Hand-over after the visit to a company that runs weekend robotics hackathons for schools.

They want a small wheeled rover that sorts by colour: it reads colour patches on the floor, measures the distance to the wall ahead, and carries small flags in a gripper. Beginners wire and program it, so every signal connection must be changeable by hand, without soldering. They take 50 a year. Our parts and labour should stay under 130 euros each.

- Flags: up to 30 g, wooden stems 3 to 6 mm thick, bare from 50 to 80 mm above the floor, on an 80 mm foot. They needn't be lifted. The stem must be held at least 50 mm ahead of the chassis. Teams stop up to 20 mm off to either side, so the jaws must open to 50 mm.
- Speed at least 0.4 m/s. It must turn round in a lane 350 mm wide.
- 45 minutes of driving per charge. Recharging in the rover within 16 hours, from the 12 V, 80 mA chargers they own, which are made for 9.6 V packs and end in 9 V battery studs.
- One switch must stop wheels and gripper, even with the programming lead plugged in.
- Their course is written for a UNO-format controller: 68.6 x 53.3 mm, USB-C, 6 to 24 V in.
- Storage box: 280 long, 260 wide, 180 mm high, rover wired but with no lead plugged in. Under 800 g.
- Indoors, on level, glossy vinyl mats with 100 mm colour patches. Walls up to 2 m away.
- Grippers get broken. Staff must be able to swap one at the table with a screwdriver.

We are a small maker of teaching kits, with a lathe and mill, sheet folder, router, laser, resin and filament printers and a soldering bench. The usual suppliers do mouldings, castings, sheet metal, springs, rubber, coatings, circuit boards, motors and hobby electronics.

The designer's answer:

**Holding 30 g with a small servo**

The flag sets the gripper, so I start there. It weighs 0.294 N, and I want friction alone to hold three times that. Sponge rubber on wood gives about 0.8, so each pad needs 3 x 0.294 / (2 x 0.8) = 0.55 N.

Two plain swinging jaws would be the simplest. At the reach I want, the stem sits 101 mm ahead of the crank axes, so they would ask 2 x 0.55 x 101 = 111 N mm. A 9 g micro servo runs at about 60. Such jaws also meet at an angle and push a round stem out. I make each side a parallelogram of base, crank, guide link and finger. The fingers then stay parallel and the servo feels only the 37 mm arm: 2 x 0.55 x 37 = 41 N mm. Pivot friction may add 17 while the jaws close. That estimate leaves almost no margin.

One servo drives both sides, because the cranks mesh through sectors of module 1.5 on a 29-tooth circle. Their axes stand 43.75 mm apart, 0.25 more than nominal, so that printed teeth don't bind. The 57 degrees of travel pass 4.6 teeth, so sectors of six and seven are enough. Fully open, the arms point 53 degrees outward and the facings stand 2 x (6.8 + 37 sin 53° - 4.7) = 63 mm apart.

The parallelogram's weakness is play. Nearly shut, it is only 14 mm wide, while the pad lies 64 mm ahead of the crank's pin, so slack there grows about 4.5 times at the pad. Printed pins in printed holes won't do. I turn the pins from acetal, press them into reamed 3.5 mm holes in fingers and base, and run their 4.95 mm journals in reamed 5 mm holes. The horn is a tight push in the servo crank, since it serves as that crank's pivot.

Each finger has a 2 mm sponge facing, 1 mm proud. It gives about half a millimetre under load, so the program can set the force by position instead of holding the servo stalled.

The cost aim settles how these shapes are made. A simple mould at, say, 3,000 euros would add 60 euros to each of a year's 50 rovers, nearly half the allowance. I print them in PLA, flat, so that layers lie in the plane of bending, and ream only the pivots. The parts that hold the motors and the battery are PETG, which stands warmth better.

**Turning in a 350 mm lane under 800 g**

Two driven wheels on one axle and a ball caster turn the rover about the axle's middle. Four driven wheels would scrub sideways in every turn. Two more motors and wheels, less the caster, add about 200 g to a rover of roughly 720 g, which breaks the limit.

A 65 mm wheel at 150 rpm gives π x 0.065 x 2.5 = 0.51 m/s. Reaching 0.4 m/s in half a second takes 0.72 x 0.8 = 0.58 N, or about 9 N mm a wheel. The 25 mm gearmotors are rated at 100, and the tyres slip near 60, so a wheel on the mat won't stall its motor.

Each gearbox is squeezed between a printed saddle and a strap, and one face screw takes the torque. The bought wheel has a double-flat socket and the motor a 4 mm D-shaft, so a coupling joins them. I turn it from aluminium: beside its M2 end thread only 0.8 mm is left under each flat, too little for plastic. The wheel's middle stands 43 mm beyond the motor's face. With a third of the weight on the caster, 2.4 N x 43 mm bends the 4 mm shaft to about 16 MPa, where plain steel endures some 200. The gearbox's bearing feels that overhang too, and its maker must still give the limit.

The deck is 3 mm plywood, 152 x 170 mm, laser-cut. It weighs about 50 g and insulates the boards. Aluminium of that thickness would weigh nearly 200 g and take the rover past 800.

The controller lies rear right with the driver in front of it, and the breadboard lies rear left. The gripper stands over the axle on 9 mm legs. Its servo hangs through an opening in the deck and clears the right motor by just under 1 mm.

The ultrasonic ranger stands on a bar over the cranks. The bar's top is 81 mm above the floor and the tallest pin heads end at 78, so straight ahead its view passes over the linkage. But the beam spreads some 15 degrees each way and takes in those heads; if they echo, the ranger must stand higher. A pad under the bar stops the servo crank from climbing off its horn. The colour sensor hangs under the front of the deck, tipped forward 25 degrees, so that a glossy mat throws the lamps' mirror reflection ahead and not back into the sensor.

**One pack and one switch**

The chargers fix 9.6 V, so I need eight nickel-metal hydride cells. AA cells weigh about 27 g each, 216 g in all, and would bring the rover to some 830 g. A welded AAA pack of 800 mAh weighs 102 g. It lies under the deck in a printed cradle, pressed by a screwed strap into a sponge cushion.

As both motors start from rest, the pack gives (9.6 - 2.9 V in the bridge) / (0.4 + 2 ohm) = 2.8 A. That is 1.4 A a motor, or 1.6 on a fresh charge, under the driver's 2 A. A resettable fuse that holds 1.35 A protects the leads.

The servo has its own 5 V, 2 A regulator, so its 0.65 A stall can't pull down the logic supply.

The rocker switch cuts driver, servo regulator and controller input together. Without a diode in the controller's input lead, the USB lead would feed back through the board to the drives and defeat it. A 10 kohm resistor guards the input that senses the servo's supply. The switch sits on a sloping panel past the deck's right edge, where a hand finds it from above. A loose battery snap on top takes the charger, with a fuse and a diode that keeps its bare studs dead.

Signals run in jumpers between pin headers and sockets, and no cable crosses a moving joint. The price of open wiring is that the loops arch 100 mm above the deck and can snag. Shorter jumpers and ties must hold them down; the model has no ties yet.

**Building and swapping**

Brackets and cradle go under the deck first, because the controller later covers the cradle's nuts. The gripper is built as a unit, with the ranger on it. The motors follow, then the gripper, boards, colour sensor, wheels, battery, caster and jumpers. Four screws from below hold the gripper. The rear pair stands just behind the motors, where a screwdriver reaches. The battery comes out straight down after two screws.

**Against the brief**

- Flag of 30 g: to be tested. Holding takes 41 of the servo's 60 N mm, closing perhaps 58; if it takes more, a stronger servo must go in. Play lets the pads yield an estimated 1.5 mm; the jaws' overtravel takes up 1 mm of it, so 3 mm stems are within range.
- Stem height and reach: met. The facings span 61 to 66 mm above the floor, within the bare 50 to 80, and their middle is 65 mm ahead of the deck, where 50 is asked.
- Opening: met, 63 mm for 50.
- Speed: met, 0.51 m/s at the motors' rated speed.
- Turning: met. The controller's corner sweeps a 300 mm circle, and the foot of a carried flag 304 mm.
- Running time: to be tested. 0.8 Ah / 0.85 A gives 56 minutes.
- Charging: not shown. 800 / 80 x 1.4 is 14 hours, but the diode takes some of the charger's voltage: near full, eight cells at about 1.45 V and 0.7 V in the diode need 12.3 V, and the charger gives 12. A Schottky diode must replace this one, and the current then be measured.
- Stop switch: met, with or without the USB lead.
- Controller and solderless signals: met, with a 68.6 x 53.3 mm USB-C board for 6 to 24 V, and plugs or jumpers on every signal.
- Box: met, at 251 x 236 mm and just under 160 mm to the top of the wires, inside 280 x 260 x 180.
- Mass: met on estimate. The parts add up to about 690 g and the wire to some 30, so the specification carries 720. The first one gets weighed.
- Colour on gloss, and walls at 2 m with empty jaws: to be tested.
- Walls with a flag in the jaws: not met. Stems are bare only up to 80 mm and the ranger looks out from 81, so the flag returns the first echo. Before release the ranger must move to where a held flag, whose size I must ask the company for, stays out of its beam, and that may cost room in the box. The model still has the ranger on the bar over the cranks.
- Gripper swap: met by layout, with four screws and two plugs. The screws form their threads in the gripper's plastic legs, so a new gripper brings fresh ones, but they wear if the same one goes on and off often. For that the legs need threaded inserts, which aren't drawn.
- Cost: not costed. Parts and labour must be added up against the 130 euros before we quote. Printing, the laser-cut deck and hobby modules serve it.

design.py (build123d, millimetres) builds the pieces and their assembly, and ends with product, the parts list, where each made piece names the folder of its shop programs. Its other words: bodies: what moves as one, the first standing still; joins: how the copies of a body hold; joints: a tree, each at 0 in the pose drawn; loops: pins that close a linkage; couples: gears, screws, belts and cables; rolls: how it runs on the floor; cables: drawn only; order: each copy with the way it comes from, and how far; show: about six seconds of the product at work; slack: loose by nature, but captive; along: threaded on before the wire is fixed; carries: the load of its use; yearly: how many are made in a year; spec: the ratings, loads, sizes and flows of such a product; drives: what moves each axis; tools: tool points with their payload. Part 1 of 3:

FILE: design.py
"""Colour-sorting rover: two driven wheels, a ball caster and a geared parallel gripper on a plywood deck.

The axle lies along x. The rover drives toward -y, so its left side is +x.
"""

import math

from build123d import *


SIDES = (1, -1)  # left, right
UP = (Align.CENTER, Align.CENTER, Align.MIN)
DOWN = (Align.CENTER, Align.CENTER, Align.MAX)
OVER = Rot(180, 0, 0)  # a screw or hole that points upward

# Screws and holes
M2, M3, M2_CLEAR, M3_CLEAR = 2, 3, 2.4, 3.4
M2_NUT_FLATS, M2_NUT_H = 4.0, 1.6
PILOT_22, PILOT_29, PILOT_22_L, PILOT_29_L = 1.8, 2.4, 9, 10.8  # for tapping screws 2.2 x 9.5 and 2.9 x 13
EDGE, LEAD_IN = 0.4, 0.3  # chamfers on printed edges and at the mouths of pilot holes
PCB_T, PITCH, PIN_SQ, CONTACT_SQ = 1.6, 2.54, 0.64, 0.61  # circuit boards, 0.1 inch headers and the contacts that grip them

# Deck
DECK_W, DECK_T, DECK_TOP = 152, 3, 54
DECK_UNDER = DECK_TOP - DECK_T
DECK_FRONT, DECK_REAR = -47, 123
DECK_CORNER_X, DECK_CORNER_Y = 30, 28
SPARE_HOLES, SPARE_D = [(32, 38), (-9, 91), (-16, 104)], 4
SLOT_X, SLOT_Y, SLOT_L, SLOT_W = 17, 44, 17, 4
WELL_X0, WELL_X1, WELL_W, WELL_R = -40, 14, 14, 2  # opening for the servo and the sensor leads

# Wheels: 65 x 27 hobby wheel with the double-flat socket of a TT gearmotor
WHEEL_R, WHEEL_W, TRACK = 32.5, 27, 209
TREAD_BLOCKS, TREAD_DEPTH, TREAD_GAP = 30, 1, 1.5
TREAD_GROOVES = [(0, 2.4), (4.7, 1.2), (8.8, 1.2)]  # from the middle, width
RIM_R, RIM_LIP_R, RIM_W, RIM_LIP, RIM_WALL = 24, 25.5, 25, 1.2, 1.5
SPOKES, SPOKE_W, HUB_D, HUB_WEB = 5, 7.5, 10.5, 3
SOCKET_D, SOCKET_FLATS, SOCKET_DEPTH = 5.4, 3.7, 8

# Gearmotor: 25GA-370 face, two M3 holes 17 apart, 4 mm D-shaft
MOTOR_D, GEARBOX_L, CAN_D, CAN_L = 25, 21, 24.4, 31
MOTOR_BOSS_D, MOTOR_BOSS_L, MOTOR_HOLE_R, MOTOR_TAP = 7, 2.5, 8.5, 5
SHAFT_D, SHAFT_L, SHAFT_FLAT, SHAFT_FLAT_L = 4, 12, 1.5, 8
TAG_R, TAG_L = 9, 3

# Motor clamps
CLAMP_X, CLAMP_W, CLAMP_BOLT_Y, CLAMP_L = 56, 11, 20, 48
STRAP_T, STRAP_FOOT, CLAMP_GAP = 3, 3.5, 0.5
SADDLE_WING, SADDLE_TAB = 2, 2
CLAMP_RISE = DECK_UNDER - WHEEL_R
MOTOR_FACE = CLAMP_X + CLAMP_W / 2

# Wheel coupling, measured from its motor end
COUPLING_X = MOTOR_FACE + 3
COUPLING_L = TRACK / 2 - RIM_W / 2 + SOCKET_DEPTH - COUPLING_X
COLLAR_D, COLLAR_L, NECK_D, NECK_END = 11, 11, 7, 17.5
COLLAR_NOSE = 1.5  # this chamfer passes the motor screw's head
STUB_D, STUB_FLATS, COUPLING_CHAMFER = SOCKET_D - 0.05, SOCKET_FLATS - 0.05, 0.3
COUPLING_BORE_L, SET_SCREW_AT, SET_SCREW_L, END_TAP_L = 10, 5, 4, 6.5

# Ball caster and its bracket
CASTER_Y, CASTER_BOLT_X = 114, 7.5
CASTER_BALL_D, CASTER_H, CASTER_FLANGE, CASTER_HOLE_X = 16, 20, 1.5, 19
BRACKET_T, CASTER_LEG, CASTER_BRACKET_W = 3, 8, 12

# Gripper linkage: each side is a parallelogram of base, crank, finger and guide link
MODULE, TEETH, SECTOR_TEETH, PRESSURE_ANGLE, TOOTH_PLAY = 1.5, 29, 6, 20, 0.1
CRANK_X, CRANK_Y = (MODULE * TEETH + 0.25) / 2, -11.3
DISC_R = MODULE * (TEETH / 2 - 1.25)
ARM_L, ARM_ROOT_W, ARM_END_W, CRANK_T = 37, 11.5, 10, 9.8
LINK_X, LINK_Y, LINK_W, LINK_T, KNUCKLE_D = 6.8, -37.3, 9, 6, 8
TOE_IN = 2  # at rest the arms point inward, and the facings are 1.6 apart
SHUT, OPENING = -2, 55  # shut, the facings squeeze each other by 1 while the knuckles are still 0.4 apart; open, they are 63 apart
FINGER_T, FINGER_L, FINGER_OUT, FINGER_IN = 4.6, 43, 5.6, 1  # from the finger's front pin
PAD_IN, PAD_L, PAD_RAMP, HEEL_L, HEEL_TOOTH_D = -3.7, 10.5, 3.5, 8, 2
FACING_L, FACING_T, FACING_SEAT, FOAM_R = 8, 2, 1, 0.5  # sponge rubber let into each pad
FACING_Y = PAD_L / 2 - FINGER_L
RUN_GAP = 0.2

# Pivots: each pin is pressed into a finger or the base up to its shoulder, and runs in a reamed hole of a crank or link
HEAD_D, HEAD_T, CAP_T = 8, 1.8, 3
PIN_HOLE, SPIGOT_HOLE, PIN_PLAY, PIN_PRESS, SPIGOT_LEAD = 5, 3.5, 0.05, 0.04, 0.8
PIN_D, SPIGOT_D = PIN_HOLE - PIN_PLAY, SPIGOT_HOLE + PIN_PRESS

# Gripper base and sensor bar
BASE_W, BASE_T, BASE_FRONT, BASE_REAR, BASE_FRONT_R, BASE_REAR_R = 100, 3, -42, 15, 27, 10
LEG_D, LEG_H = 6, 9
FRONT_LEGS = [(s * 34, -35) for s in SIDES]
REAR_LEGS, LUG_D = [(s * 18, 17.5) for s in SIDES], 9  # on lugs behind the motors, where a driver reaches their screws
LEGS = FRONT_LEGS + REAR_LEGS
BASE_UNDER = DECK_TOP + LEG_H
BASE_TOP = BASE_UNDER + BASE_T
CRANK_Z = BASE_TOP + RUN_GAP
BASE_PIVOTS = [(CRANK_X, CRANK_Y), *[(s * LINK_X, LINK_Y) for s in SIDES]]
BAR_W, BAR_T, BAR_FRONT, BAR_TOP, BAR_FRONT_R, BAR_REAR_R = 89, 2.6, -9, 81, 4, 8
POST_FRONT, POST_X = -5, 30
BAR_SCREWS, BAR_PEGS, PEG_D = [(s * 40, 7) for s in SIDES], [(s * 33.5, 11) for s in SIDES], 3
PEG_HOLE, PEG_SLOT_L, BAR_SCREW_HOLE = PEG_D + RUN_GAP, 4.2, 3.6  # the screws' holes are ISO 273 coarse

# Servo: SG90 case, measured from its shaft and the top of its ears
SERVO_L, SERVO_W, SERVO_BELOW, SERVO_ABOVE, SERVO_TOWER = 22.5, 11.8, 18.5, 3.7, 7.5
SERVO_MID = (SERVO_W - SERVO_L) / 2
SERVO_HOLES, SERVO_EAR_L, SERVO_EAR_T = [SERVO_MID + s * 27.6 / 2 for s in SIDES], 32.3, 2.5
SPLINE_D, SPLINE_TEETH, SPLINE_H = 4.8, 20, 3
HORN_Z, HORN_H, HORN_HUB_D, HORN_TIP_D, HORN_L, HORN_T, HORN_WEB = 7.8, 4.1, 7, 4, 14, 1.5, 0.6
HORN_FIT = 0.1  # a tight push in the crank's pocket, since this is one of the linkage's pivots
NUT_POCKET, NUT_POCKET_FLATS = 2, M2_NUT_FLATS + 0.05

# Ultrasonic ranger: HC-SR04
RANGER_W, RANGER_H, RANGER_Y = 45, 20, 11
SONAR_D, SONAR_L, SONAR_X, RANGER_PINS_Y = 16, 12, 13, 8.5
RANGER_GROOVE = (RANGER_H - SONAR_D) / 2  # so deep that both cans lie on the bar
TAPE_W, TAPE_T, TAPE_H = 14, 4.5, 27

# Colour sensor, tipped forward under the deck
COLOUR_W, COLOUR_L, COLOUR_R, COLOUR_Y, COLOUR_Z, COLOUR_TILT = 31, 24, 1, -25.5, 27, 25
COLOUR_HOLE_X, COLOUR_HOLE_D = 12.6, 2.4
LAMPS = [(sx * 8.3, sy * 6.5) for sx in SIDES for sy in SIDES]
LAMP_HOLE, LAMP_LIFT = 0.9, 1.5
COLOUR_HEADER_Y, HEADER_HOLE = 8, 1
COLOUR_BOLTS, COLOUR_LEG_W, COLOUR_LEG_L = [(s * 5, -25) for s in SIDES], 6, 11

# Motor driver (L298N module) on spacers, and controller (UNO format) in its clear tray
SPACER_D, SPACER_H = 6.5, 4
BOARD_Z = DECK_TOP + SPACER_H
DRIVER_X, DRIVER_Y, DRIVER_W, DRIVER_HOLE = -47.5, 40.5, 43, 18.5
DRIVER_HOLES = [(sx * DRIVER_HOLE, sy * DRIVER_HOLE) for sx in SIDES for sy in SIDES]
TERMINAL_PITCH, TERMINAL_D, TERMINAL_H, TERMINAL_ENTRY = 5, 7.5, 10, 3.5
UNO_X, UNO_Y, UNO_L, UNO_W = -71, 131.5, 68.6, 53.3
UNO_HOLES = [(14, 2.5), (15.3, 50.8), (66, 7.6), (66, 35.6)]  # the second lies too near a header for a screw
UNO_SCREWED = [UNO_HOLES[0], *UNO_HOLES[2:]]
UNO_ROWS = {"high": (18.8, 50.8, 10), "low": (45.7, 50.8, 8), "power": (27.9, 2.5, 8), "analog": (50.8, 2.5, 6)}  # first pin, count
SOCKET_H, USB_AT = 8.5, 25
TRAY_WALL, TRAY_LEDGE = 1.2, 1
LEAD_PIN_D, LEAD_PIN_IN, LEAD_PIN_OUT, LEAD_SLEEVE_D, LEAD_SLEEVE_L = 1, 3, 2.2, 2.6, 7  # round jumper ends in the right motor's terminal

# The servo's step-down regulator, behind the ranger
REGULATOR_X, REGULATOR_Y, REGULATOR_W, REGULATOR_L, REGULATOR_H, REGULATOR_PADS_Y = -5, 33, 13, 22, 2.6, 9

BREAD_X, BREAD_Y, BREAD_W, BREAD_L, BREAD_H = 46, 82, 54, 82, 8.5
RAIL_X = {"left -": 24.1, "left +": 21.6, "right -": -21.6, "right +": -24.1}
RAIL_Y = {k: (k - 14) * PITCH for k in range(29) if k % 6 != 5}  # five groups of five holes
CLIP_W, CLIP_L, CLIP_H = 1.3, 74, 7.3
PLUG_H, PLUG_PIN, HEADER_H = 14, 6, 2.5

# Battery pack (eight AAA cells in two rows, each size within 0.5) and its cradle
CELL_L, CELL_W, CELL_T, CELL_R, STUD_H, STUD_PITCH = 47, 43, 22, 5, 3, 12.7
CRADLE_X, CRADLE_Y, CRADLE_W, CRADLE_T, CRADLE_WALL = -45, 85, 28, 6, 2
CRADLE_FLOOR, CRADLE_BOLT_X = 3, 14  # what is left of its thickness under the cushion and the two screws
CELL_ROOM, CELL_LEAD_IN, END_LAP, SNAP_LAP = 0.6, 1, 9, 6  # the wall at the terminals' end stays clear of the snap
CUSHION_L, CUSHION_W, CUSHION_T, CUSHION_SQUEEZE = 18, 22, 6, 2  # drawn free; the thinnest pack squeezes it by 25%, the thickest by 42%
CRADLE_SEAT = CRADLE_FLOOR + CUSHION_T - CUSHION_SQUEEZE
PILLAR_L, PILLAR_W = 10, 8
PILLAR_Y = CELL_W / 2 + CELL_ROOM + PILLAR_W / 2
KEEPER_W, KEEPER_T, KEEPER_SEAT = 16, 4, 1  # the strap under the pack, with a seat for each pillar

# Stop switch, on a sloping panel of the cradle that stands out past the deck's right edge
PANEL_X, PANEL_SLOPE, PANEL_L, PANEL_T, SWITCH_AT, GABLE_L, GABLE_W = -25, 45, 40, 2, 22, 8, 5
SWITCH_W, SWITCH_H, SWITCH_GRIP = 19, 12.7, 0.1  # body of a KCD1 rocker switch, and its interference in the panel
SNAP_L, SNAP_W, SNAP_T, SNAP_SKIN, FUSE_L = 26, 12.5, 3, 0.5, 15

WIRE_D, SERVO_WIRE_D, POWER_WIRE_D = 1.3, 1.1, 1.6

# Where the groups stand
DRIVER = Pos(DRIVER_X, DRIVER_Y, BOARD_Z)
UNO = Pos(UNO_X, UNO_Y, BOARD_Z) * Rot(0, 0, -90)
COLOUR = Pos(0, COLOUR_Y, COLOUR_Z) * Rot(-COLOUR_TILT, 0, 0) * Rot(0, 180, 0)
RANGER = Pos(0, RANGER_Y, BAR_TOP - RANGER_GROOVE + RANGER_H / 2) * Rot(90, 0, 0)
SERVO = Pos(-CRANK_X, CRANK_Y, BASE_UNDER)
CRADLE = Pos(CRADLE_X, CRADLE_Y, DECK_UNDER)
PANEL = Pos(PANEL_X, 0) * Rot(0, -PANEL_SLOPE, 0) * Rot(0, 0, 180)  # on the cradle; x runs down the slope


def spot(place, x=0, y=0, z=0):
    """A point of a placed piece, in the rover's frame."""
    return tuple(round(v, 3) for v in (place * Pos(x, y, z)).position)


def row(count, pitch=PITCH):
    return [(k - (count - 1) / 2) * pitch for k in range(count)]


DRIVER_BOLTS = [spot(DRIVER, *p)[:2] for p in DRIVER_HOLES]
BOARD_BOLTS = DRIVER_BOLTS + [spot(UNO, *p)[:2] for p in UNO_SCREWED]
CLAMP_BOLTS = [(sx * CLAMP_X, sy * CLAMP_BOLT_Y) for sx in SIDES for sy in SIDES]
CASTER_BOLTS = [(s * CASTER_BOLT_X, CASTER_Y) for s in SIDES]
CRADLE_BOLTS = [(CRADLE_X + s * CRADLE_BOLT_X, CRADLE_Y) for s in SIDES]
DECK_BOLTS = CLAMP_BOLTS + CASTER_BOLTS + COLOUR_BOLTS + CRADLE_BOLTS
DECK_HOLES = [(M2_CLEAR, DECK_BOLTS), (M3_CLEAR, BOARD_BOLTS + LEGS), (SPARE_D, SPARE_HOLES)]
DECK_OUTLINE = [
    (DECK_W / 2, DECK_REAR), (-DECK_W / 2, DECK_REAR), (-DECK_W / 2, DECK_FRONT + DECK_CORNER_Y),
    (DECK_CORNER_X - DECK_W / 2, DECK_FRONT), (DECK_W / 2 - DECK_CORNER_X, DECK_FRONT), (DECK_W / 2, DECK_FRONT + DECK_CORNER_Y),
]
SWING_X, SWING_Y = -ARM_L * math.sin(math.radians(TOE_IN)), -ARM_L * math.cos(math.radians(TOE_IN))
FINGER_PINS = [(0, 0), (CRANK_X - LINK_X, CRANK_Y - LINK_Y)]


def rim_edges(part, end):
    """The outer edges of the part's lowest (0) or highest (-1) face."""
    return part.faces().sort_by(Axis.Z)[end].outer_wire().edges()


def tapered_bar(length, root_d, tip_d):
    """A bar from the origin toward -y with round ends."""
    lean = math.asin((root_d - tip_d) / 2 / length)
    c, s = math.cos(lean), math.sin(lean)
    with BuildSketch(mode=Mode.PRIVATE) as bar:
        Circle(root_d / 2)
        with Locations((0, -length)):
            Circle(tip_d / 2)
        Polygon((root_d / 2 * c, -root_d / 2 * s), (-root_d / 2 * c, -root_d / 2 * s),
                (-tip_d / 2 * c, -length - tip_d / 2 * s), (tip_d / 2 * c, -length - tip_d / 2 * s), align=None)
    return bar.sketch


# ---------------------------------------------------------------- Chassis


def make_deck():
    with BuildPart() as deck:
        with BuildSketch():
            Polygon(*DECK_OUTLINE, align=None)
            for d, places in DECK_HOLES:
                with Locations(*places):
                    Circle(d / 2, mode=Mode.SUBTRACT)
            with Locations(*[(s * SLOT_X, SLOT_Y) for s in SIDES]):
                SlotOverall(SLOT_L, SLOT_W, rotation=90, mode=Mode.SUBTRACT)
            with Locations(((WELL_X0 + WELL_X1) / 2, CRANK_Y)):
                RectangleRounded(WELL_X1 - WELL_X0, WELL_W, WELL_R, mode=Mode.SUBTRACT)
        extrude(amount=DECK_T)
    return deck.part


def make_motor_saddle():
    """Lies between deck and gearbox, the motor's axis along x; its tab takes a face screw"""
    seat_from, tab_w, tab_from = 6, 12, 4.5
    with BuildPart() as saddle:
        with BuildSketch(Plane.YZ):
            with Locations((0, CLAMP_RISE)):
                Rectangle(CLAMP_L, SADDLE_WING, align=(Align.CENTER, Align.MAX))
                Rectangle(MOTOR_D - 2 * RUN_GAP, CLAMP_RISE - seat_from, align=(Align.CENTER, Align.MAX))
            Circle(MOTOR_D / 2, mode=Mode.SUBTRACT)
        extrude(amount=CLAMP_W / 2, both=True)
        with BuildSketch(Plane.YZ.offset(CLAMP_W / 2)) as tab:
            with Locations((0, CLAMP_RISE)):
                Rectangle(tab_w, CLAMP_RISE - tab_from, align=(Align.CENTER, Align.MAX))
            fillet(tab.vertices().group_by(Axis.Y)[0], 3)
            with Locations((0, MOTOR_HOLE_R)):
                Circle(M3_CLEAR / 2, mode=Mode.SUBTRACT)
        extrude(amount=SADDLE_TAB)
        with Locations(*[(0, s * CLAMP_BOLT_Y, CLAMP_RISE) for s in SIDES]):
            Hole(M2_CLEAR / 2)
    return saddle.part


def make_motor_strap():
    """Its feet stop short of the saddle, so that the two screws squeeze the gearbox."""
    top = CLAMP_RISE - SADDLE_WING - CLAMP_GAP
    with BuildPart() as strap:
        with BuildSketch(Plane.YZ) as outline:
            Circle(MOTOR_D / 2 + STRAP_T)
            Rectangle(MOTOR_D + 2 * STRAP_T, top, align=(Align.CENTER, Align.MIN))
            with Locations((0, top)):
                Rectangle(CLAMP_L, STRAP_FOOT, align=(Align.CENTER, Align.MAX))
            fillet([v for v in outline.vertices() if abs(v.Y - top + STRAP_FOOT) < 0.01 and abs(v.X) < CLAMP_BOLT_Y], 1.5)
            Circle(MOTOR_D / 2, mode=Mode.SUBTRACT)
            Rectangle(MOTOR_D, top, align=(Align.CENTER, Align.MIN), mode=Mode.SUBTRACT)
            chamfer([v for v in outline.vertices().group_by(Axis.Y)[-1] if abs(v.X) < CLAMP_BOLT_Y], 0.8)
        extrude(amount=CLAMP_W / 2, both=True)
        with Locations(*[(0, s * CLAMP_BOLT_Y, top) for s in SIDES]):
            Hole(M2_CLEAR / 2)
    return strap.part


def make_wheel_coupling():
    """Reamed for the 4 mm D-shaft; the stub has the two flats of a TT gearmotor's shaft."""
    c = COUPLING_CHAMFER
    with BuildPart() as coupling:
        with BuildSketch(Plane.XZ):
            Polygon((SHAFT_D / 2 + c, 0), (COLLAR_D / 2 - COLLAR_NOSE, 0), (COLLAR_D / 2, COLLAR_NOSE), (COLLAR_D / 2, COLLAR_L - c),
                    (COLLAR_D / 2 - c, COLLAR_L), (NECK_D / 2, COLLAR_L), (NECK_D / 2, NECK_END - c), (NECK_D / 2 - c, NECK_END), (STUB_D / 2, NECK_END),
                    (STUB_D / 2, COUPLING_L - c), (STUB_D / 2 - c, COUPLING_L), (0, COUPLING_L),
                    (0, COUPLING_BORE_L), (SHAFT_D / 2, COUPLING_BORE_L), (SHAFT_D / 2, c), align=None)
        revolve(axis=Axis.Z)
        with Locations(*[(0, s * (STUB_FLATS + STUB_D) / 2, NECK_END) for s in SIDES]):
            Box(2 * STUB_D, STUB_D, COUPLING_L, align=UP, mode=Mode.SUBTRACT)
        with Locations((0, 0, COUPLING_L)):
            Hole(M2 / 2, END_TAP_L)
        with Locations(Plane.YZ.offset(COLLAR_D / 2) * Pos(0, SET_SCREW_AT)):
            Hole(M3 / 2, COLLAR_D / 2)
    return coupling.part


def make_caster_bracket():
    """An arch from the deck's underside (z = 0) down to the caster's flange"""
    drop, span = DECK_UNDER - CASTER_H, 2 * CASTER_HOLE_X
    with BuildPart() as bracket:
        with BuildSketch(Plane.XZ) as arch:
            Rectangle(span + CASTER_LEG, drop, align=(Align.CENTER, Align.MAX))
            with Locations((0, -BRACKET_T)):
                Rectangle(span - CASTER_LEG, drop, align=(Align.CENTER, Align.MAX), mode=Mode.SUBTRACT)
            fillet(arch.vertices().group_by(Axis.Y)[1], 4)
        extrude(amount=CASTER_BRACKET_W / 2, both=True)
        with Locations(*[(s * CASTER_BOLT_X, 0) for s in SIDES]):
            Hole(M2_CLEAR / 2)
        with Locations(*[Pos(s * CASTER_HOLE_X, 0, -drop) * OVER for s in SIDES]):
            CounterSinkHole(PILOT_29 / 2, PILOT_29 / 2 + LEAD_IN, PILOT_29_L + CASTER_FLANGE, counter_sink_angle=90)
    return bracket.part


def make_battery_cradle():
    """Hangs under the deck (z = 0): two end walls and two pillars round the pack, and the stop switch's panel"""
    end, drop = CELL_L / 2 + CELL_ROOM, CRADLE_SEAT + CELL_T + KEEPER_SEAT
    toe = spot(PANEL, PANEL_L, 0, -PANEL_T)[::2]
    with BuildPart() as cradle:
        Box(2 * (end + CRADLE_WALL), CRADLE_W, CRADLE_T, align=DOWN)
        Box(PILLAR_L, 2 * PILLAR_Y, CRADLE_T, align=DOWN)
        with Locations((0, 0, -CRADLE_FLOOR)):
            Box(CUSHION_L + 2 * CELL_ROOM, CUSHION_W + 2 * CELL_ROOM, CRADLE_T, align=DOWN, mode=Mode.SUBTRACT)
        for side, lap in ((-1, END_LAP), (1, SNAP_LAP)):
            with Locations((side * (end + CRADLE_WALL / 2), 0)):
                Box(CRADLE_WALL, CRADLE_W, CRADLE_SEAT + lap, align=DOWN)
            chamfer(cradle.edges().filter_by(Axis.Y).sort_by_distance((side * end, 0, -CRADLE_SEAT - lap))[0], CELL_LEAD_IN)
        with GridLocations(0, 2 * PILLAR_Y, 1, 2):
            Box(PILLAR_L, PILLAR_W, drop, align=DOWN)
        chamfer(cradle.edges().group_by(Axis.Z)[0], 2 * EDGE)
        with Locations(PANEL):
            Box(PANEL_L, CRADLE_W, PANEL_T, align=(Align.MIN, Align.CENTER, Align.MAX))
        with BuildSketch(*[Plane.XZ.offset(s * (CRADLE_W - PANEL_T) / 2) for s in SIDES]):
            Polygon(toe, (-end - CRADLE_WALL, -CRADLE_SEAT - END_LAP), (-end - CRADLE_WALL, -CRADLE_FLOOR), align=None)
        extrude(amount=PANEL_T / 2, both=True)
        with BuildSketch(Plane(PANEL * Pos(SWITCH_AT, 0))):
            # The switch's ears catch on the sloping sides; the gable lets the window print without support
            w, h = (SWITCH_W - SWITCH_GRIP) / 2, (SWITCH_H + RUN_GAP) / 2
            Polygon((-h, w), (-h, -w), (h, -w), (h + GABLE_L, -GABLE_W / 2), (h + GABLE_L, GABLE_W / 2), (h, w), align=None)
        extrude(amount=-PANEL_T, mode=Mode.SUBTRACT)
        with Locations(*[Pos(s * CRADLE_BOLT_X, 0, -CRADLE_T) * OVER for s in SIDES]):
            CounterBoreHole(M2_CLEAR / 2, 2.5, CRADLE_T - CRADLE_FLOOR)
        with Locations(*[Pos(0, s * PILLAR_Y, -drop) * OVER for s in SIDES]):
            CounterSinkHole(PILOT_29 / 2, PILOT_29 / 2 + LEAD_IN, PILOT_29_L + KEEPER_SEAT, counter_sink_angle=90)
    return cradle.part


def make_battery_strap():
    """Screwed across the cradle's pillars, it carries the pack on z = 0 and presses it into the cushion"""
    with BuildPart() as strap:
        with BuildSketch():
            RectangleRounded(KEEPER_W, 2 * PILLAR_Y + PILLAR_W + 2 * CRADLE_WALL, 3)
        extrude(amount=-KEEPER_T)
        chamfer(rim_edges(strap, 0), EDGE)
        with GridLocations(0, 2 * PILLAR_Y, 1, 2):
            Box(PILLAR_L + 2 * RUN_GAP, PILLAR_W + 2 * RUN_GAP, KEEPER_SEAT, align=DOWN, mode=Mode.SUBTRACT)
            Hole(M3_CLEAR / 2)
    return strap.part


def sponge(length, width, thickness):
    """A piece of self-adhesive closed-cell sponge rubber as it is cut; its adhesive face is z = 0."""
    with BuildPart() as pad:
        with BuildSketch():
            RectangleRounded(length, width, FOAM_R)
        extrude(amount=thickness)
    return pad.part


def make_battery_cushion():
    """Keeps the pack against its strap"""
    return sponge(CUSHION_L, CUSHION_W, CUSHION_T)


def make_colour_bracket():
    """Hangs under the deck (z = 0); its two legs are cut off at the sensor's tilt"""
    board = Plane(origin=(0, 0, COLOUR_Z - DECK_UNDER), x_dir=(1, 0, 0), z_dir=(0, math.sin(math.radians(COLOUR_TILT)), math.cos(math.radians(COLOUR_TILT))))
    with BuildPart() as bracket:
        with BuildSketch(Plane.XZ.offset(-1)) as arch:
            Rectangle(2 * COLOUR_HOLE_X + COLOUR_LEG_W, DECK_UNDER, align=(Align.CENTER, Align.MAX))
            with Locations((0, -BRACKET_T)):
                Rectangle(2 * COLOUR_HOLE_X - COLOUR_LEG_W, DECK_UNDER, align=(Align.CENTER, Align.MAX), mode=Mode.SUBTRACT)
            fillet(arch.vertices().group_by(Axis.Y)[1], 1.5)
        extrude(amount=COLOUR_LEG_L / 2, both=True)
        split(bisect_by=board, keep=Keep.TOP)
        with Locations(*[(x, y - COLOUR_Y) for x, y in COLOUR_BOLTS]):
            Hole(M2_CLEAR / 2)
        with Locations(*[board.location * Pos(s * COLOUR_HOLE_X, 0) * OVER for s in SIDES]):
            CounterSinkHole(PILOT_22 / 2, PILOT_22 / 2 + LEAD_IN, PILOT_22_L, counter_sink_angle=90)
    return bracket.part


def make_board_spacer():
    with BuildPart() as spacer:
        Cylinder(SPACER_D / 2, SPACER_H, align=UP)
        Hole(M3_CLEAR / 2)
        chamfer(rim_edges(spacer, 0), EDGE)
    return spacer.part


def make_colour_board():
    """The parts' side (+z) faces the floor; the header stands on the back."""
    with BuildPart() as board:
        with BuildSketch():
            RectangleRounded(COLOUR_W, COLOUR_L, COLOUR_R)
            with GridLocations(2 * COLOUR_HOLE_X, 0, 2, 1):
                Circle(COLOUR_HOLE_D / 2, mode=Mode.SUBTRACT)
            with Locations(*LAMPS), GridLocations(0, PITCH, 1, 2):
                Circle(LAMP_HOLE / 2, mode=Mode.SUBTRACT)
            with Locations((0, COLOUR_HEADER_Y)), GridLocations(PITCH, PITCH, 4, 2):
                Circle(HEADER_HOLE / 2, mode=Mode.SUBTRACT)
        extrude(amount=PCB_T)
    return board.part


# ---------------------------------------------------------------- Gripper


def rounded_plate(width, front, rear, front_r, rear_r):
    with BuildSketch(mode=Mode.PRIVATE) as plate:
        with Locations((0, (front + rear) / 2)):
            Rectangle(width, rear - front)
        fillet(plate.vertices().group_by(Axis.Y)[0], front_r)
        fillet(plate.vertices().group_by(Axis.Y)[-1], rear_r)
    return plate.sketch


def make_gripper_base():
    """Its top face is z = 0. Bosses bring the pivots to the fingers' thickness, so that both take the same pins."""
    ears = [(x - CRANK_X, CRANK_Y) for x in SERVO_HOLES]
    with BuildPart() as base:
        with BuildSketch():
            add(rounded_plate(BASE_W, BASE_FRONT, BASE_REAR, BASE_FRONT_R, BASE_REAR_R))
            with Locations(*REAR_LEGS):
                Circle(LUG_D / 2)
                Rectangle(LUG_D, LUG_D, align=(Align.CENTER, Align.MAX))
        extrude(amount=-BASE_T)
        chamfer(rim_edges(base, -1), 2 * EDGE)
        with Locations(*[(x, y, -BASE_T) for x, y in LEGS]):
            Cylinder(LEG_D / 2, LEG_H, align=DOWN)
        fillet(base.edges(Select.LAST).filter_by(GeomType.CIRCLE).group_by(Axis.Z)[-1], 0.8)
        with Locations(*[(x, y, -BASE_T) for x, y in BASE_PIVOTS]):
            Cylinder(LINK_W / 2, FINGER_T - BASE_T, align=DOWN)
        with Locations(*BASE_PIVOTS):
            CounterSinkHole(SPIGOT_HOLE / 2, SPIGOT_HOLE / 2 + LEAD_IN, counter_sink_angle=90)
        with Locations(*[Pos(x, y, -BASE_T - LEG_H) * OVER for x, y in LEGS]):
            CounterSinkHole(PILOT_29 / 2, PILOT_29 / 2 + LEAD_IN, PILOT_29_L, counter_sink_angle=90)
        with Locations(*BAR_SCREWS):
            Hole(BAR_SCREW_HOLE / 2)
        # The bar's left peg clocks it in a slot, which takes up the scatter of the two prints; its right peg locates it in a hole
        with BuildSketch():
            with Locations(BAR_PEGS[0]):
                SlotOverall(PEG_SLOT_L, PEG_HOLE)
            with Locations(BAR_PEGS[1]):
                Circle(PEG_HOLE / 2)
        extrude(amount=-BASE_T, mode=Mode.SUBTRACT)
        chamfer(base.edges(Select.LAST).group_by(Axis.Z)[-1], EDGE)
        # Window and nut pockets for the SG90 servo
        with Locations((SERVO_MID - CRANK_X, CRANK_Y)):
            Box(SERVO_L + 2 * RUN_GAP, SERVO_W + 2 * RUN_GAP, BASE_T, align=DOWN, mode=Mode.SUBTRACT)
        with BuildSketch():
            with Locations(*ears):
                RegularPolygon(NUT_POCKET_FLATS / 2, 6, major_radius=False)
            with Locations((SERVO_MID - CRANK_X, CRANK_Y)):
                Rectangle(SERVO_HOLES[0] - SERVO_HOLES[1], NUT_POCKET_FLATS - 1)
        extrude(amount=-NUT_POCKET, mode=Mode.SUBTRACT)
        with Locations(*ears):
            Hole(M2_CLEAR / 2)
    return base.part


def gear_tooth():
    """One involute tooth on the +x axis."""
    pitch_r, angle = MODULE * TEETH / 2, math.radians(PRESSURE_ANGLE)
    base_r = pitch_r * math.cos(angle)
    half = (math.pi * MODULE / 2 - TOOTH_PLAY) / 2 / pitch_r + math.tan(angle) - angle
    flank = []
    for k in range(6):
        roll = math.sqrt(((pitch_r + MODULE) / base_r) ** 2 - 1) * (k + 1) / 6
        r, turn = base_r * math.hypot(1, roll), half - roll + math.atan(roll)
        flank.append((r * math.cos(turn), r * math.sin(turn)))
    with BuildSketch(mode=Mode.PRIVATE) as tooth:
        with BuildLine():
            Spline(*flank)
            Polyline(flank[0], (DISC_R - 1, flank[0][1]), (DISC_R - 1, 0))
            Line(flank[-1], (flank[-1][0], 0))
            mirror(about=Plane.XZ)
        make_face()
    return tooth.sketch


def crank_blank(first_tooth, count):
    """A disc with an arm toward -y and a sector of teeth that runs counter-clockwise from an angle."""
    with BuildPart(mode=Mode.PRIVATE) as crank:
        with BuildSketch():
            Circle(DISC_R)
            add(tapered_bar(ARM_L, ARM_ROOT_W, ARM_END_W))
            with PolarLocations(0, count, first_tooth, count * 360 / TEETH):
                add(gear_tooth())
        extrude(amount=CRANK_T)
        with Locations((0, -ARM_L, CRANK_T)):
            CounterSinkHole(PIN_HOLE / 2, PIN_HOLE / 2 + EDGE, counter_sink_angle=90)
    return crank.part


def make_servo_crank():
    """The right crank. Its underside clears the servo's case and tower, and the horn keys into a blind pocket"""
    sunk = CRANK_Z - BASE_UNDER
    with BuildPart() as crank:
        add(crank_blank(-TOE_IN, SECTOR_TEETH))
        Cylinder(DISC_R - 1.8, SERVO_ABOVE - sunk + 0.5, align=UP, mode=Mode.SUBTRACT)
        Cylinder(10, SERVO_TOWER - sunk + 0.5, align=UP, mode=Mode.SUBTRACT)
        extrude(tapered_bar(HORN_L, HORN_HUB_D + HORN_FIT, HORN_TIP_D + HORN_FIT), amount=HORN_Z + HORN_H - sunk + RUN_GAP, mode=Mode.SUBTRACT)
    return crank.part


def make_idler_crank():
    """The left crank: a gap of its sector faces the servo crank's first tooth."""
    with BuildPart() as crank:
        add(crank_blank(180 + TOE_IN - (SECTOR_TEETH - 0.5) * 360 / TEETH, SECTOR_TEETH + 1))
        with Locations((0, 0, CRANK_T)):
            CounterSinkHole(PIN_HOLE / 2, PIN_HOLE / 2 + EDGE, counter_sink_angle=90)
    return crank.part


def make_guide_link():
    with BuildPart() as link:
        with BuildSketch():
            add(tapered_bar(ARM_L, LINK_W, KNUCKLE_D))
            with Locations((0, 0), (0, -ARM_L)):
                Circle(PIN_HOLE / 2, mode=Mode.SUBTRACT)
        extrude(amount=LINK_T)
        chamfer(link.edges().filter_by(Plane.XY), EDGE)
    return link.part


def make_finger():
    """The left finger about its front pin; turned over, it is the right one."""
    reach = math.hypot(*FINGER_PINS[1])
    heel_in = -KNUCKLE_D / 2
    with BuildPart() as finger:
        with BuildSketch() as outline:
            Polygon((FINGER_OUT, 3), (heel_in, 0), (heel_in, -HEEL_L), (FINGER_IN, -HEEL_L), (FINGER_IN, PAD_L + PAD_RAMP - FINGER_L),
                    (PAD_IN, PAD_L - FINGER_L), (PAD_IN, -FINGER_L), (FINGER_OUT, -FINGER_L), align=None)
            fillet(outline.vertices().group_by(Axis.Y)[0].sort_by(Axis.X)[-1], 3.5)
            fillet([v for v in outline.vertices() if v.Y < -2 * HEEL_L and v.X < FINGER_IN + 0.01], 1.5)
            with Locations((heel_in + 1.1, -HEEL_L), (heel_in + 3.5, -HEEL_L)):
                Circle(HEEL_TOOTH_D / 2)
            with Locations(Pos(*FINGER_PINS[1]) * Rot(0, 0, -math.degrees(math.atan2(*FINGER_PINS[1])))):
                add(tapered_bar(reach, ARM_END_W, KNUCKLE_D))
        extrude(amount=FINGER_T / 2, both=True)
        chamfer(finger.edges().filter_by(Plane.XY), EDGE / 2)
        with Locations((PAD_IN, FACING_Y)):
            Box(2 * FACING_SEAT, FACING_L, FINGER_T, mode=Mode.SUBTRACT)
        for face in (0, 180):
            with Locations(*[Pos(x, y) * Rot(face, 0, 0) * Pos(0, 0, FINGER_T / 2) for x, y in FINGER_PINS]):
                CounterSinkHole(SPIGOT_HOLE / 2, SPIGOT_HOLE / 2 + LEAD_IN, counter_sink_angle=90)
    return finger.part


def make_pad_facing():
    """Grips the flag with little force, and gives enough for the servo to meter that force"""
    return sponge(FACING_L, FINGER_T, FACING_T)


def pivot_pin(upper):
    """Its shoulder is z = 0: the journal above it carries a piece of that thickness, the spigot below it takes a finger or boss and the cap."""
    neck, tip = upper + 2 * RUN_GAP, -FINGER_T - CAP_T
    with BuildPart() as pin:
        with BuildSketch(Plane.XZ):
            Polygon((0, tip), (SPIGOT_D / 2 - LEAD_IN, tip), (SPIGOT_D / 2, tip + SPIGOT_LEAD), (SPIGOT_D / 2, 0), (PIN_D / 2, 0),
                    (PIN_D / 2, neck), (HEAD_D / 2, neck), (HEAD_D / 2, neck + HEAD_T), (0, neck + HEAD_T), align=None)
        revolve(axis=Axis.Z)
        chamfer(rim_edges(pin, -1), EDGE)
    return pin.part


def make_short_pin():
    return pivot_pin(LINK_T)


def make_long_pin():
    return pivot_pin(CRANK_T)


def make_pin_cap():
    """Pressed on the spigot's end, it keeps the finger or base against the pin's shoulder."""
    with BuildPart() as cap:
        Cylinder(HEAD_D / 2, CAP_T, align=DOWN)
        CounterSinkHole(SPIGOT_HOLE / 2, SPIGOT_HOLE / 2 + LEAD_IN, counter_sink_angle=90)
        chamfer(rim_edges(cap, 0), EDGE)
    return cap.part


def make_sensor_bar():
    """Bridges the cranks on two posts and carries the ranger. Its top face is z = 0."""
    drop, over_cranks = BAR_TOP - BASE_TOP, BAR_TOP - CRANK_Z - CRANK_T - 0.3
    plate = rounded_plate(BAR_W, BAR_FRONT, BASE_REAR, BAR_FRONT_R, BAR_REAR_R)
    with BuildPart() as bar:
        extrude(plate, amount=-BAR_T)
        with BuildSketch():
            add(plate)
            with Locations((0, POST_FRONT)):
                Rectangle(BAR_W, BAR_W, align=(Align.CENTER, Align.MIN), mode=Mode.INTERSECT)
            Rectangle(2 * POST_X, BAR_W, mode=Mode.SUBTRACT)
            with Locations(*[(s * CRANK_X, CRANK_Y) for s in SIDES]):
                Circle(DISC_R + 0.8, mode=Mode.SUBTRACT)
        extrude(amount=-drop)
        # A rib under the ranger's groove, and a pad that keeps the servo crank down on its horn
        with Locations((0, BASE_REAR)):
            Box(2 * POST_X + 2, 6, over_cranks, align=(Align.CENTER, Align.MAX, Align.MAX))
        with Locations((-CRANK_X, -1)):
            Cylinder(4, over_cranks, align=DOWN)
        chamfer(rim_edges(bar, -1), EDGE)
        with Locations(*[(x, y, -drop) for x, y in BAR_PEGS]):
            Cylinder(PEG_D / 2, BASE_T - 0.6, align=DOWN)
        chamfer(bar.edges().group_by(Axis.Z)[0], EDGE)
        with Locations(*[Pos(x, y, -drop) * OVER for x, y in BAR_SCREWS]):
            CounterSinkHole(PILOT_29 / 2, PILOT_29 / 2 + LEAD_IN, PILOT_29_L, counter_sink_angle=90)
        with Locations((0, RANGER_Y + PCB_T / 2)):
            Box(RANGER_W + RUN_GAP, PCB_T + RUN_GAP, RANGER_GROOVE, align=DOWN, mode=Mode.SUBTRACT)
    return bar.part


# ---------------------------------------------------------------- Bought: running gear


def make_tyre():
    w, lip = WHEEL_W / 2, RIM_W / 2 - RIM_LIP
    crown, wall = WHEEL_R - TREAD_DEPTH, 2
    with BuildPart() as tyre:
        with BuildSketch(Plane.XZ):
            with BuildLine():
                Polyline((WHEEL_R, 0), (WHEEL_R, w / 3))
                TangentArc((WHEEL_R, w / 3), (crown - 1, w - 0.7), tangent=(0, 1))
                ThreePointArc((crown - 1, w - 0.7), (RIM_LIP_R + 3, w), (RIM_LIP_R, RIM_W / 2))
                Polyline((RIM_LIP_R, RIM_W / 2), (RIM_LIP_R, lip), (RIM_R, lip), (RIM_R, lip - wall), (crown - wall - 1.5, lip - wall + 1), (crown - wall, w / 2), (crown - wall, 0))
                mirror(about=Plane.XZ)
            make_face()
            for at, width in TREAD_GROOVES:
                with Locations(*{(crown - at ** 2 / 200, s * at) for s in SIDES}):
                    Rectangle(2 * TREAD_DEPTH, width, align=(Align.MIN, Align.CENTER), mode=Mode.SUBTRACT)
        revolve(axis=Axis.Z)
        with BuildPart(mode=Mode.PRIVATE) as sipe:
            with BuildSketch(Plane.XZ):
                Polygon((crown + 0.1, 0), (WHEEL_R + 1, 0), (WHEEL_R + 1, w), (crown - 1.8, w), (crown - 0.3, w * 2 / 3), (crown + 0.1, w / 3), align=None)
            extrude(amount=TREAD_GAP / 2, both=True)
        # The two halves of the tread are staggered
        with Locations(*[Rot(0, 0, (k + 0.3 * half) * 360 / TREAD_BLOCKS + 4) * Rot(180 * half, 0, 0) for k in range(TREAD_BLOCKS) for half in (0, 1)]):
            add(sipe.part, mode=Mode.SUBTRACT)
    return tyre.part


def make_rim():
    """Its outer side is +z."""
    w, bore = RIM_W / 2, RIM_R - RIM_WALL
    with BuildPart() as rim:
        with BuildSketch(Plane.XZ):
            with BuildLine():
                Polyline((bore, w - 3), (bore, 2), (HUB_D / 2, -1), (HUB_D / 2, w - 5))
                ThreePointArc((HUB_D / 2, w - 5), (bore * 2 / 3, w - 3), (bore, w - 3))
            make_face()
        revolve(axis=Axis.Z)
        with BuildSketch() as windows:
            Circle(bore - 0.8)
            with PolarLocations(0, SPOKES):
                Rectangle(bore, SPOKE_W, align=(Align.MIN, Align.CENTER), mode=Mode.SUBTRACT)
            fillet(windows.vertices(), 2.5)
        extrude(amount=w, both=True, mode=Mode.SUBTRACT)
        with BuildSketch(Plane.XY.offset(w - 5)):
            with PolarLocations(bore * 2 / 3, SPOKES):
                SlotOverall(11, 2.5)
        extrude(amount=5, mode=Mode.SUBTRACT)
        with BuildSketch(Plane.XZ):
            Polygon((bore + 1, -w), (RIM_LIP_R, -w), (RIM_LIP_R, RIM_LIP - w), (RIM_R, RIM_LIP - w), (RIM_R, 0), (bore, 0), (bore, 2 - w), align=None)
            mirror(about=Plane.XZ)
            Polygon((0, -w), (HUB_D / 2, -w), (HUB_D / 2, w - 3.5), (HUB_D / 2 - 1.5, w - 2), (0, w - 2), align=None)
        revolve(axis=Axis.Z)
        with BuildSketch(Plane.XY.offset(-w)):
            Circle(SOCKET_D / 2)
            Rectangle(SOCKET_D, SOCKET_FLATS, mode=Mode.INTERSECT)
        extrude(amount=SOCKET_DEPTH, mode=Mode.SUBTRACT)
        with Locations((0, 0, w)):
            CounterBoreHole(M2_CLEAR / 2, 2.5, RIM_W - SOCKET_DEPTH - HUB_WEB)
    return rim.part


def make_gearmotor():
    """The face is z = 0 and the shaft points along +z."""
    back = -GEARBOX_L - CAN_L
    with BuildPart() as motor:
        Cylinder(MOTOR_D / 2, GEARBOX_L, align=DOWN)
        Cylinder(CAN_D / 2, -back, align=DOWN)
        chamfer(rim_edges(motor, 0) + rim_edges(motor, -1), 0.5)
        Cylinder(MOTOR_BOSS_D / 2, MOTOR_BOSS_L, align=UP)
        with Locations((0, 0, back)):
            Cylinder(3.2, 2, align=DOWN)
            with GridLocations(2 * TAG_R, 0, 2, 1):
                Box(0.5, 2.5, TAG_L, align=DOWN)
        with GridLocations(2 * MOTOR_HOLE_R, 0, 2, 1):
            Cylinder(M3 / 2, MOTOR_TAP, align=DOWN, mode=Mode.SUBTRACT)
        with GridLocations(0, 2 * TAG_R, 1, 2):
            Cylinder(2, 0.5, align=DOWN, mode=Mode.SUBTRACT)
            Box(2.4, 0.6, 1.2, align=DOWN, mode=Mode.SUBTRACT)
            Box(0.6, 2.4, 1.2, align=DOWN, mode=Mode.SUBTRACT)
        Cylinder(SHAFT_D / 2 + 0.02, 2 * SHAFT_L, mode=Mode.SUBTRACT)
    return motor.part


def make_motor_shaft():
    with BuildPart() as shaft:
        Cylinder(SHAFT_D / 2, 2 * SHAFT_L)
        chamfer(rim_edges(shaft, -1), 0.3)
        with Locations((SHAFT_FLAT, 0, SHAFT_L)):
            Box(SHAFT_D, SHAFT_D, SHAFT_FLAT_L, align=(Align.MIN, Align.CENTER, Align.MAX), mode=Mode.SUBTRACT)
    return shaft.part


def make_caster_cup():
    """About the ball's centre."""
    r, top = CASTER_BALL_D / 2, CASTER_H - CASTER_BALL_D / 2
    with BuildPart() as cup:
        with BuildSketch(Plane.XZ):
            Polygon((0, -r / 2), (r + 0.5, -r / 2), (r + 4, 2), (r + 4.5, top), (0, top), align=None)
        revolve(axis=Axis.Z)
        with BuildSketch(Plane.XY.offset(top)):
            for turn in (90, -90):
                add(tapered_bar(CASTER_HOLE_X, 29, 10), rotation=turn)
            with GridLocations(2 * CASTER_HOLE_X, 0, 2, 1):
                Circle(M3_CLEAR / 2, mode=Mode.SUBTRACT)
        extrude(amount=-CASTER_FLANGE)
        Sphere(r + 0.03, mode=Mode.SUBTRACT)
    return cup.part


def make_caster_ball():
    with BuildPart() as ball:
        Sphere(CASTER_BALL_D / 2)
    return ball.part


def make_servo():
    with BuildPart() as servo:
        with Locations((SERVO_MID, 0, SERVO_ABOVE)):
            Box(SERVO_L, SERVO_W, SERVO_BELOW + SERVO_ABOVE, align=DOWN)
        fillet(servo.edges().filter_by(Axis.Z), 0.8)
        with Locations((SERVO_MID, 0)):
            Box(SERVO_EAR_L, SERVO_W - 0.2, SERVO_EAR_T, align=DOWN)
        with BuildSketch():
            Circle(SERVO_W / 2 - 0.1)
            SlotCenterPoint((-3.25, 0), (0, 0), 5.6)
        extrude(amount=SERVO_TOWER)
        with Locations(*[(x, 0) for x in SERVO_HOLES]):
            Hole(1.1)
        with Locations((0, 0, SERVO_TOWER)):
            Hole(SPLINE_D / 2 + 0.02, 6)
    return servo.part


def spline_section():
    with BuildSketch(mode=Mode.PRIVATE) as spline:
        Polygon(*[Vector(SPLINE_D / 2 - 0.25 * (k % 2), 0).rotate(Axis.Z, k * 180 / SPLINE_TEETH) for k in range(2 * SPLINE_TEETH)], align=None)
    return spline.sketch


def make_servo_spline():
    """z = 0 is the top of the servo's tower."""
    with BuildPart() as output:
        Cylinder(SPLINE_D / 2, 6, align=DOWN)
        extrude(spline_section(), amount=SPLINE_H)
        with Locations((0, 0, SPLINE_H)):
            Hole(M2 / 2, 5)
    return output.part


def make_servo_horn():
    socket = SERVO_TOWER + SPLINE_H - HORN_Z
    with BuildPart() as horn:
        with BuildSketch(Plane.XY.offset(HORN_H)):
            add(tapered_bar(HORN_L, HORN_HUB_D, HORN_TIP_D))
            with Locations(*[(0, 2 * k - HORN_L) for k in range(5)]):
                Circle(0.5, mode=Mode.SUBTRACT)
        extrude(amount=-HORN_T)
        Cylinder(HORN_HUB_D / 2, HORN_H - HORN_T, align=UP)
        extrude(spline_section(), amount=socket, mode=Mode.SUBTRACT)
        with Locations((0, 0, HORN_H)):
            CounterBoreHole(1.1, 2.3, HORN_H - socket - HORN_WEB)
    return horn.part


# ---------------------------------------------------------------- Bought: electrics


def block(length, width, height, edge=0.2):
    """A moulded or canned component that stands on z = 0."""
    with BuildPart() as body:
        Box(length, width, height, align=UP)
        chamfer(rim_edges(body, -1), edge)
    return body.part


def make_pin_header(count, rows=1, tail=PCB_T):
    with BuildPart() as header:
        Box(count * PITCH, rows * PITCH, HEADER_H, align=UP)
        with Locations((0, 0, -tail)), GridLocations(PITCH, PITCH, count, rows):
            Box(PIN_SQ, PIN_SQ, tail + HEADER_H + PLUG_PIN, align=UP)
    return header.part


def make_socket_plug(count, rows=1):
    """A crimp housing that pushes over a pin header."""
    with BuildPart() as plug:
        Box(count * PITCH, rows * PITCH, PLUG_H, align=UP)
        with GridLocations(PITCH, PITCH, count, rows):
            Box(CONTACT_SQ, CONTACT_SQ, PLUG_PIN + 0.5, align=UP, mode=Mode.SUBTRACT)
        with Locations((0, 0, PLUG_H / 2 + 2)), GridLocations(PITCH, rows * PITCH, count, 2):
            Box(1.4, 0.6, 3, mode=Mode.SUBTRACT)
    return plug.part


def make_jumper_plug():
    with BuildPart() as plug:
        Box(PITCH - 0.1, PITCH - 0.1, PLUG_H, align=UP)
        Box(PIN_SQ, PIN_SQ, PLUG_PIN, align=DOWN)
        with Locations((PITCH / 2, 0, PLUG_H / 2)):
            Box(0.7, 1.4, 3, mode=Mode.SUBTRACT)
    return plug.part


def make_socket_strip(count):
    with BuildPart() as strip:
        Box(count * PITCH, PITCH, SOCKET_H, align=UP)
        with Locations((0, 0, SOCKET_H)), GridLocations(PITCH, 0, count, 1):
            Box(CONTACT_SQ, CONTACT_SQ, PLUG_PIN + 0.5, align=DOWN, mode=Mode.SUBTRACT)
            Box(1.3, 1.3, 0.6, align=DOWN, mode=Mode.SUBTRACT)
    return strip.part

def make_controller():
    with BuildPart() as board:
        with BuildSketch():
            Polygon((0, 0), (66, 0), (66, 2.5), (UNO_L, 5), (UNO_L, 38), (66, 40.6), (66, 51.8), (64.5, UNO_W), (0, UNO_W), align=None)
            with Locations(*UNO_HOLES):
                Circle(1.6, mode=Mode.SUBTRACT)
        extrude(amount=PCB_T)
        with Locations((47, 17, PCB_T)), GridLocations(2.2, 2.2, 12, 8):  # LED matrix
            Box(1.2, 0.8, 0.5, align=UP)
    return board.part


def make_controller_tray():
    """The clear base that the controller is sold in; the board lies on z = 0."""
    with BuildPart() as tray:
        with BuildSketch(Plane.XY.offset(PCB_T)):
            with Locations((UNO_L / 2, UNO_W / 2)):
                RectangleRounded(UNO_L, UNO_W + 2 * (RUN_GAP + TRAY_WALL), 1)
        extrude(amount=-PCB_T - SPACER_H)
        with Locations((UNO_L / 2, UNO_W / 2)):
            Box(UNO_L, UNO_W + 2 * RUN_GAP, PCB_T, align=UP, mode=Mode.SUBTRACT)
            Box(UNO_L - 2 * TRAY_WALL, UNO_W - 2 * TRAY_LEDGE, SPACER_H, align=DOWN, mode=Mode.SUBTRACT)
        with Locations(*UNO_HOLES):
            Cylinder(SPACER_D / 2, SPACER_H, align=DOWN)
            Hole(M3_CLEAR / 2)
    return tray.part


def make_usb_socket():
    """USB-C receptacle; the mouth is at x = 0 and opens toward -x."""
    with BuildPart() as socket:
        with BuildSketch(Plane.YZ):
            RectangleRounded(9, 3.2, 1.2)
        extrude(amount=7.5)
        with BuildSketch(Plane.YZ):
            RectangleRounded(8.28, 2.48, 1)
        extrude(amount=6.5, mode=Mode.SUBTRACT)
    return socket.part


def make_usb_plug():
    with BuildPart() as plug:
        with BuildSketch(Plane.YZ):
            RectangleRounded(8.3, 2.5, 1)
        extrude(amount=6.5)
        with BuildSketch(Plane.YZ):
            RectangleRounded(12, 6.5, 2.5)
        extrude(amount=-22)
        with Locations(Plane.YZ.offset(-22)):
            Cone(2.3, 3, 10, align=DOWN)
    return plug.part


def make_power_jack():
    with BuildPart() as jack:
        with BuildSketch(Plane.YZ):
            Rectangle(9, 6.5, align=(Align.CENTER, Align.MIN))
            with Locations((0, 6.5)):
                Circle(4.5)
        extrude(amount=13)
        Box(3.5, 9, 11, align=(Align.MIN, Align.CENTER, Align.MIN))
        with BuildSketch(Plane.YZ * Pos(0, 6.5)):
            Circle(3.1)
            Circle(1, mode=Mode.SUBTRACT)
        extrude(amount=9, mode=Mode.SUBTRACT)
    return jack.part


def make_driver_board():
    with BuildPart() as board:
        with BuildSketch():
            RectangleRounded(DRIVER_W, DRIVER_W, 1)
            with Locations(*DRIVER_HOLES):
                Circle(1.6, mode=Mode.SUBTRACT)
        extrude(amount=PCB_T)
    return board.part


def make_heat_sink():
    """The chip's face is y = 0."""
    with BuildPart() as sink:
        with BuildSketch():
            Rectangle(23, 3, align=(Align.CENTER, Align.MIN))
            with GridLocations(21.8 / 5, 0, 6, 1):
                Rectangle(1.2, 11, align=(Align.CENTER, Align.MIN))
            with GridLocations(21.8, 0, 2, 1):
                Rectangle(1.2, 4, align=(Align.CENTER, Align.MAX))
        extrude(amount=24)
    return sink.part


def make_bridge_tab():
    """The metal back of the Multiwatt package, with its screw."""
    with BuildPart() as tab:
        with BuildSketch(Plane.XZ) as plate:
            with Locations((0, 4)):
                Rectangle(20, 17.5, align=(Align.CENTER, Align.MIN))
            chamfer(plate.vertices().group_by(Axis.Y)[-1], 2)
        extrude(amount=1.6)
        with Locations(Plane.XZ.offset(1.6) * Pos(0, 18)):
            Cylinder(2.7, 1.8, align=UP)
        with Locations((0, -3.4, 18)):
            Box(3, 2, 0.7, mode=Mode.SUBTRACT)
            Box(0.7, 2, 3, mode=Mode.SUBTRACT)
    return tab.part


def make_bridge_chip():
    with BuildPart() as chip:
        with Locations((0, -1.6, 4)):
            Box(20, 3, 10.7, align=(Align.CENTER, Align.MAX, Align.MIN))
        with Locations((0, -3.5)), GridLocations(1.27, 0, 15, 1):
            Box(0.7, 0.5, 4, align=UP)
    return chip.part


def make_terminal(poles):
    """A screw terminal whose wires enter from -y."""
    with BuildPart() as terminal:
        with BuildSketch(Plane.YZ):
            d = TERMINAL_D / 2
            Polygon((-d, 0), (d, 0), (d, 6.5), (d - 1, TERMINAL_H), (1.5 - d, TERMINAL_H), (-d, 6.5), align=None)
        extrude(amount=poles * TERMINAL_PITCH / 2, both=True)
        with Locations(*[(x, 0.25, TERMINAL_H) for x in row(poles, TERMINAL_PITCH)]):
            Hole(1.8, 1.5)
            Box(3, 0.6, 2.3, align=DOWN, mode=Mode.SUBTRACT)
        with Locations(*[(x, -d, TERMINAL_ENTRY) for x in row(poles, TERMINAL_PITCH)]):
            Box(3, 4, 3, mode=Mode.SUBTRACT)
            Cylinder(LEAD_PIN_D / 2, 2 * (2 + LEAD_PIN_IN), rotation=(90, 0, 0), mode=Mode.SUBTRACT)  # the clamp, screwed down on a wire
    return terminal.part


def make_lead_end():
    """A round jumper end; its pin enters a terminal's clamp at z = 0."""
    with BuildPart() as end:
        with Locations((0, 0, LEAD_PIN_OUT)):
            Cylinder(LEAD_SLEEVE_D / 2, LEAD_SLEEVE_L, align=UP)
            Cylinder(LEAD_PIN_D / 2, LEAD_PIN_OUT + LEAD_PIN_IN, align=DOWN)
        chamfer(rim_edges(end, -1), EDGE)
    return end.part


def make_servo_regulator():
    """A board on its adhesive pad, with coil and bulk capacitor; its three solder pads lie at the rear"""
    with BuildPart() as regulator:
        Box(REGULATOR_W, REGULATOR_L, REGULATOR_H, align=UP)
        with Locations((0, -7, REGULATOR_H)):
            Cylinder(3.2, 7.7, align=UP)
        with Locations((0, 1.5, REGULATOR_H)):
            Box(7, 7, 3, align=UP)
    return regulator.part


def make_capacitor():
    with BuildPart() as capacitor:
        Cylinder(4, 10, align=UP)
        fillet(rim_edges(capacitor, -1), 0.6)
    return capacitor.part


def make_ranger_board():
    """Its front is z = 0 and its pins point along +y."""
    with BuildPart() as board:
        Box(RANGER_W, RANGER_H, PCB_T, align=DOWN)
        with GridLocations(RANGER_W - 4, RANGER_H - 4, 2, 2):
            Hole(0.9)
        with Locations((0, RANGER_PINS_Y)), GridLocations(PITCH, 0, 4, 1):
            Hole(HEADER_HOLE / 2)
        with Locations(*[(x, -1, -PCB_T) for x in row(3, 14)]):
            Box(9, 4, 1.5, align=DOWN)
    return board.part


def make_sonar_can():
    with BuildPart() as can:
        Cylinder(SONAR_D / 2, SONAR_L, align=UP)
        fillet(rim_edges(can, -1), 0.6)
        with Locations((0, 0, SONAR_L)):
            Hole(SONAR_D / 2 - 1.5, SONAR_L - 2)
    return can.part


def make_sonar_cone():
    with BuildPart() as cone:
        with BuildSketch(Plane.XZ):
            r = SONAR_D / 2 - 1.5
            Polygon((0, 2), (r, 2), (r, SONAR_L - 0.5), (r - 0.4, SONAR_L - 0.5), (r - 0.4, 6), (3.5, 6), (3.5, 7.5), (0, 6), align=None)
        revolve(axis=Axis.Z)
        with BuildSketch(Plane.XY.offset(SONAR_L - 1.2)):
            Circle(r - 0.2)
            with GridLocations(1.5, 1.5, 9, 9):
                Rectangle(1.25, 1.25, mode=Mode.SUBTRACT)
        extrude(amount=0.2)
    return cone.part


def make_crystal():
    with BuildPart() as crystal:
        with BuildSketch():
            SlotOverall(9.5, 3.6)
        extrude(amount=3.5)
        fillet(rim_edges(crystal, -1), 0.5)
    return crystal.part


def make_ranger_header():
    """Four angled pins: soldered at z = PCB_T, they run along +y behind the board."""
    with BuildPart() as header:
        Box(4 * PITCH, PITCH, HEADER_H, align=DOWN)
        with GridLocations(PITCH, 0, 4, 1):
            Box(PIN_SQ, PIN_SQ, PCB_T + 1.5, align=UP)
        with Locations((0, 0, PCB_T)), GridLocations(PITCH, 0, 4, 1):  # solder
            Cone(0.95, 0.5, 1, align=UP)
        with Locations((0, -PIN_SQ / 2, -HEADER_H)), GridLocations(PITCH, 0, 4, 1):
            Box(PIN_SQ, 2 + PLUG_PIN, PIN_SQ, align=(Align.CENTER, Align.MIN, Align.MAX))
    return header.part


def make_ranger_tape():
    """Masking tape wound round the ranger's plug and the root of its wires."""
    with BuildPart() as tape:
        with BuildSketch():
            RectangleRounded(TAPE_W, TAPE_T, 1.8)
            Rectangle(4 * PITCH, PITCH, mode=Mode.SUBTRACT)
        extrude(amount=TAPE_H)
    return tape.part


def make_splice(width, thick, length):
    """Wire ends joined under insulating tape."""
    with BuildPart() as splice:
        with BuildSketch():
            RectangleRounded(width, thick, thick / 2 - 0.2)
        extrude(amount=length)
    return splice.part


def make_servo_plug():
    """The servo's three-way plug with three jumper ends pushed into it."""
    with BuildPart() as plug:
        Box(3 * PITCH + 0.3, PITCH + 0.3, PLUG_H, align=UP)
        with Locations((0, 0, PLUG_H)), GridLocations(PITCH, 0, 3, 1):
            Box(PITCH - 0.2, PITCH - 0.2, PLUG_H, align=UP)
    return plug.part


def make_lamp():
    """A 5 mm LED on its two leads; z = 0 is the board's face."""
    with BuildPart() as lamp:
        with BuildSketch(Plane.XZ * Pos(0, LAMP_LIFT)):
            with BuildLine():
                Polyline((0, 8.6), (0, 0), (2.9, 0), (2.9, 1), (2.5, 1), (2.5, 6.1))
                RadiusArc((2.5, 6.1), (0, 8.6), -2.5)
            make_face()
        revolve(axis=Axis.Z)
        with Locations((0, 0, LAMP_LIFT)), GridLocations(0, PITCH, 1, 2):
            Box(0.5, 0.5, LAMP_LIFT + PCB_T + 1, align=DOWN)
    return lamp.part
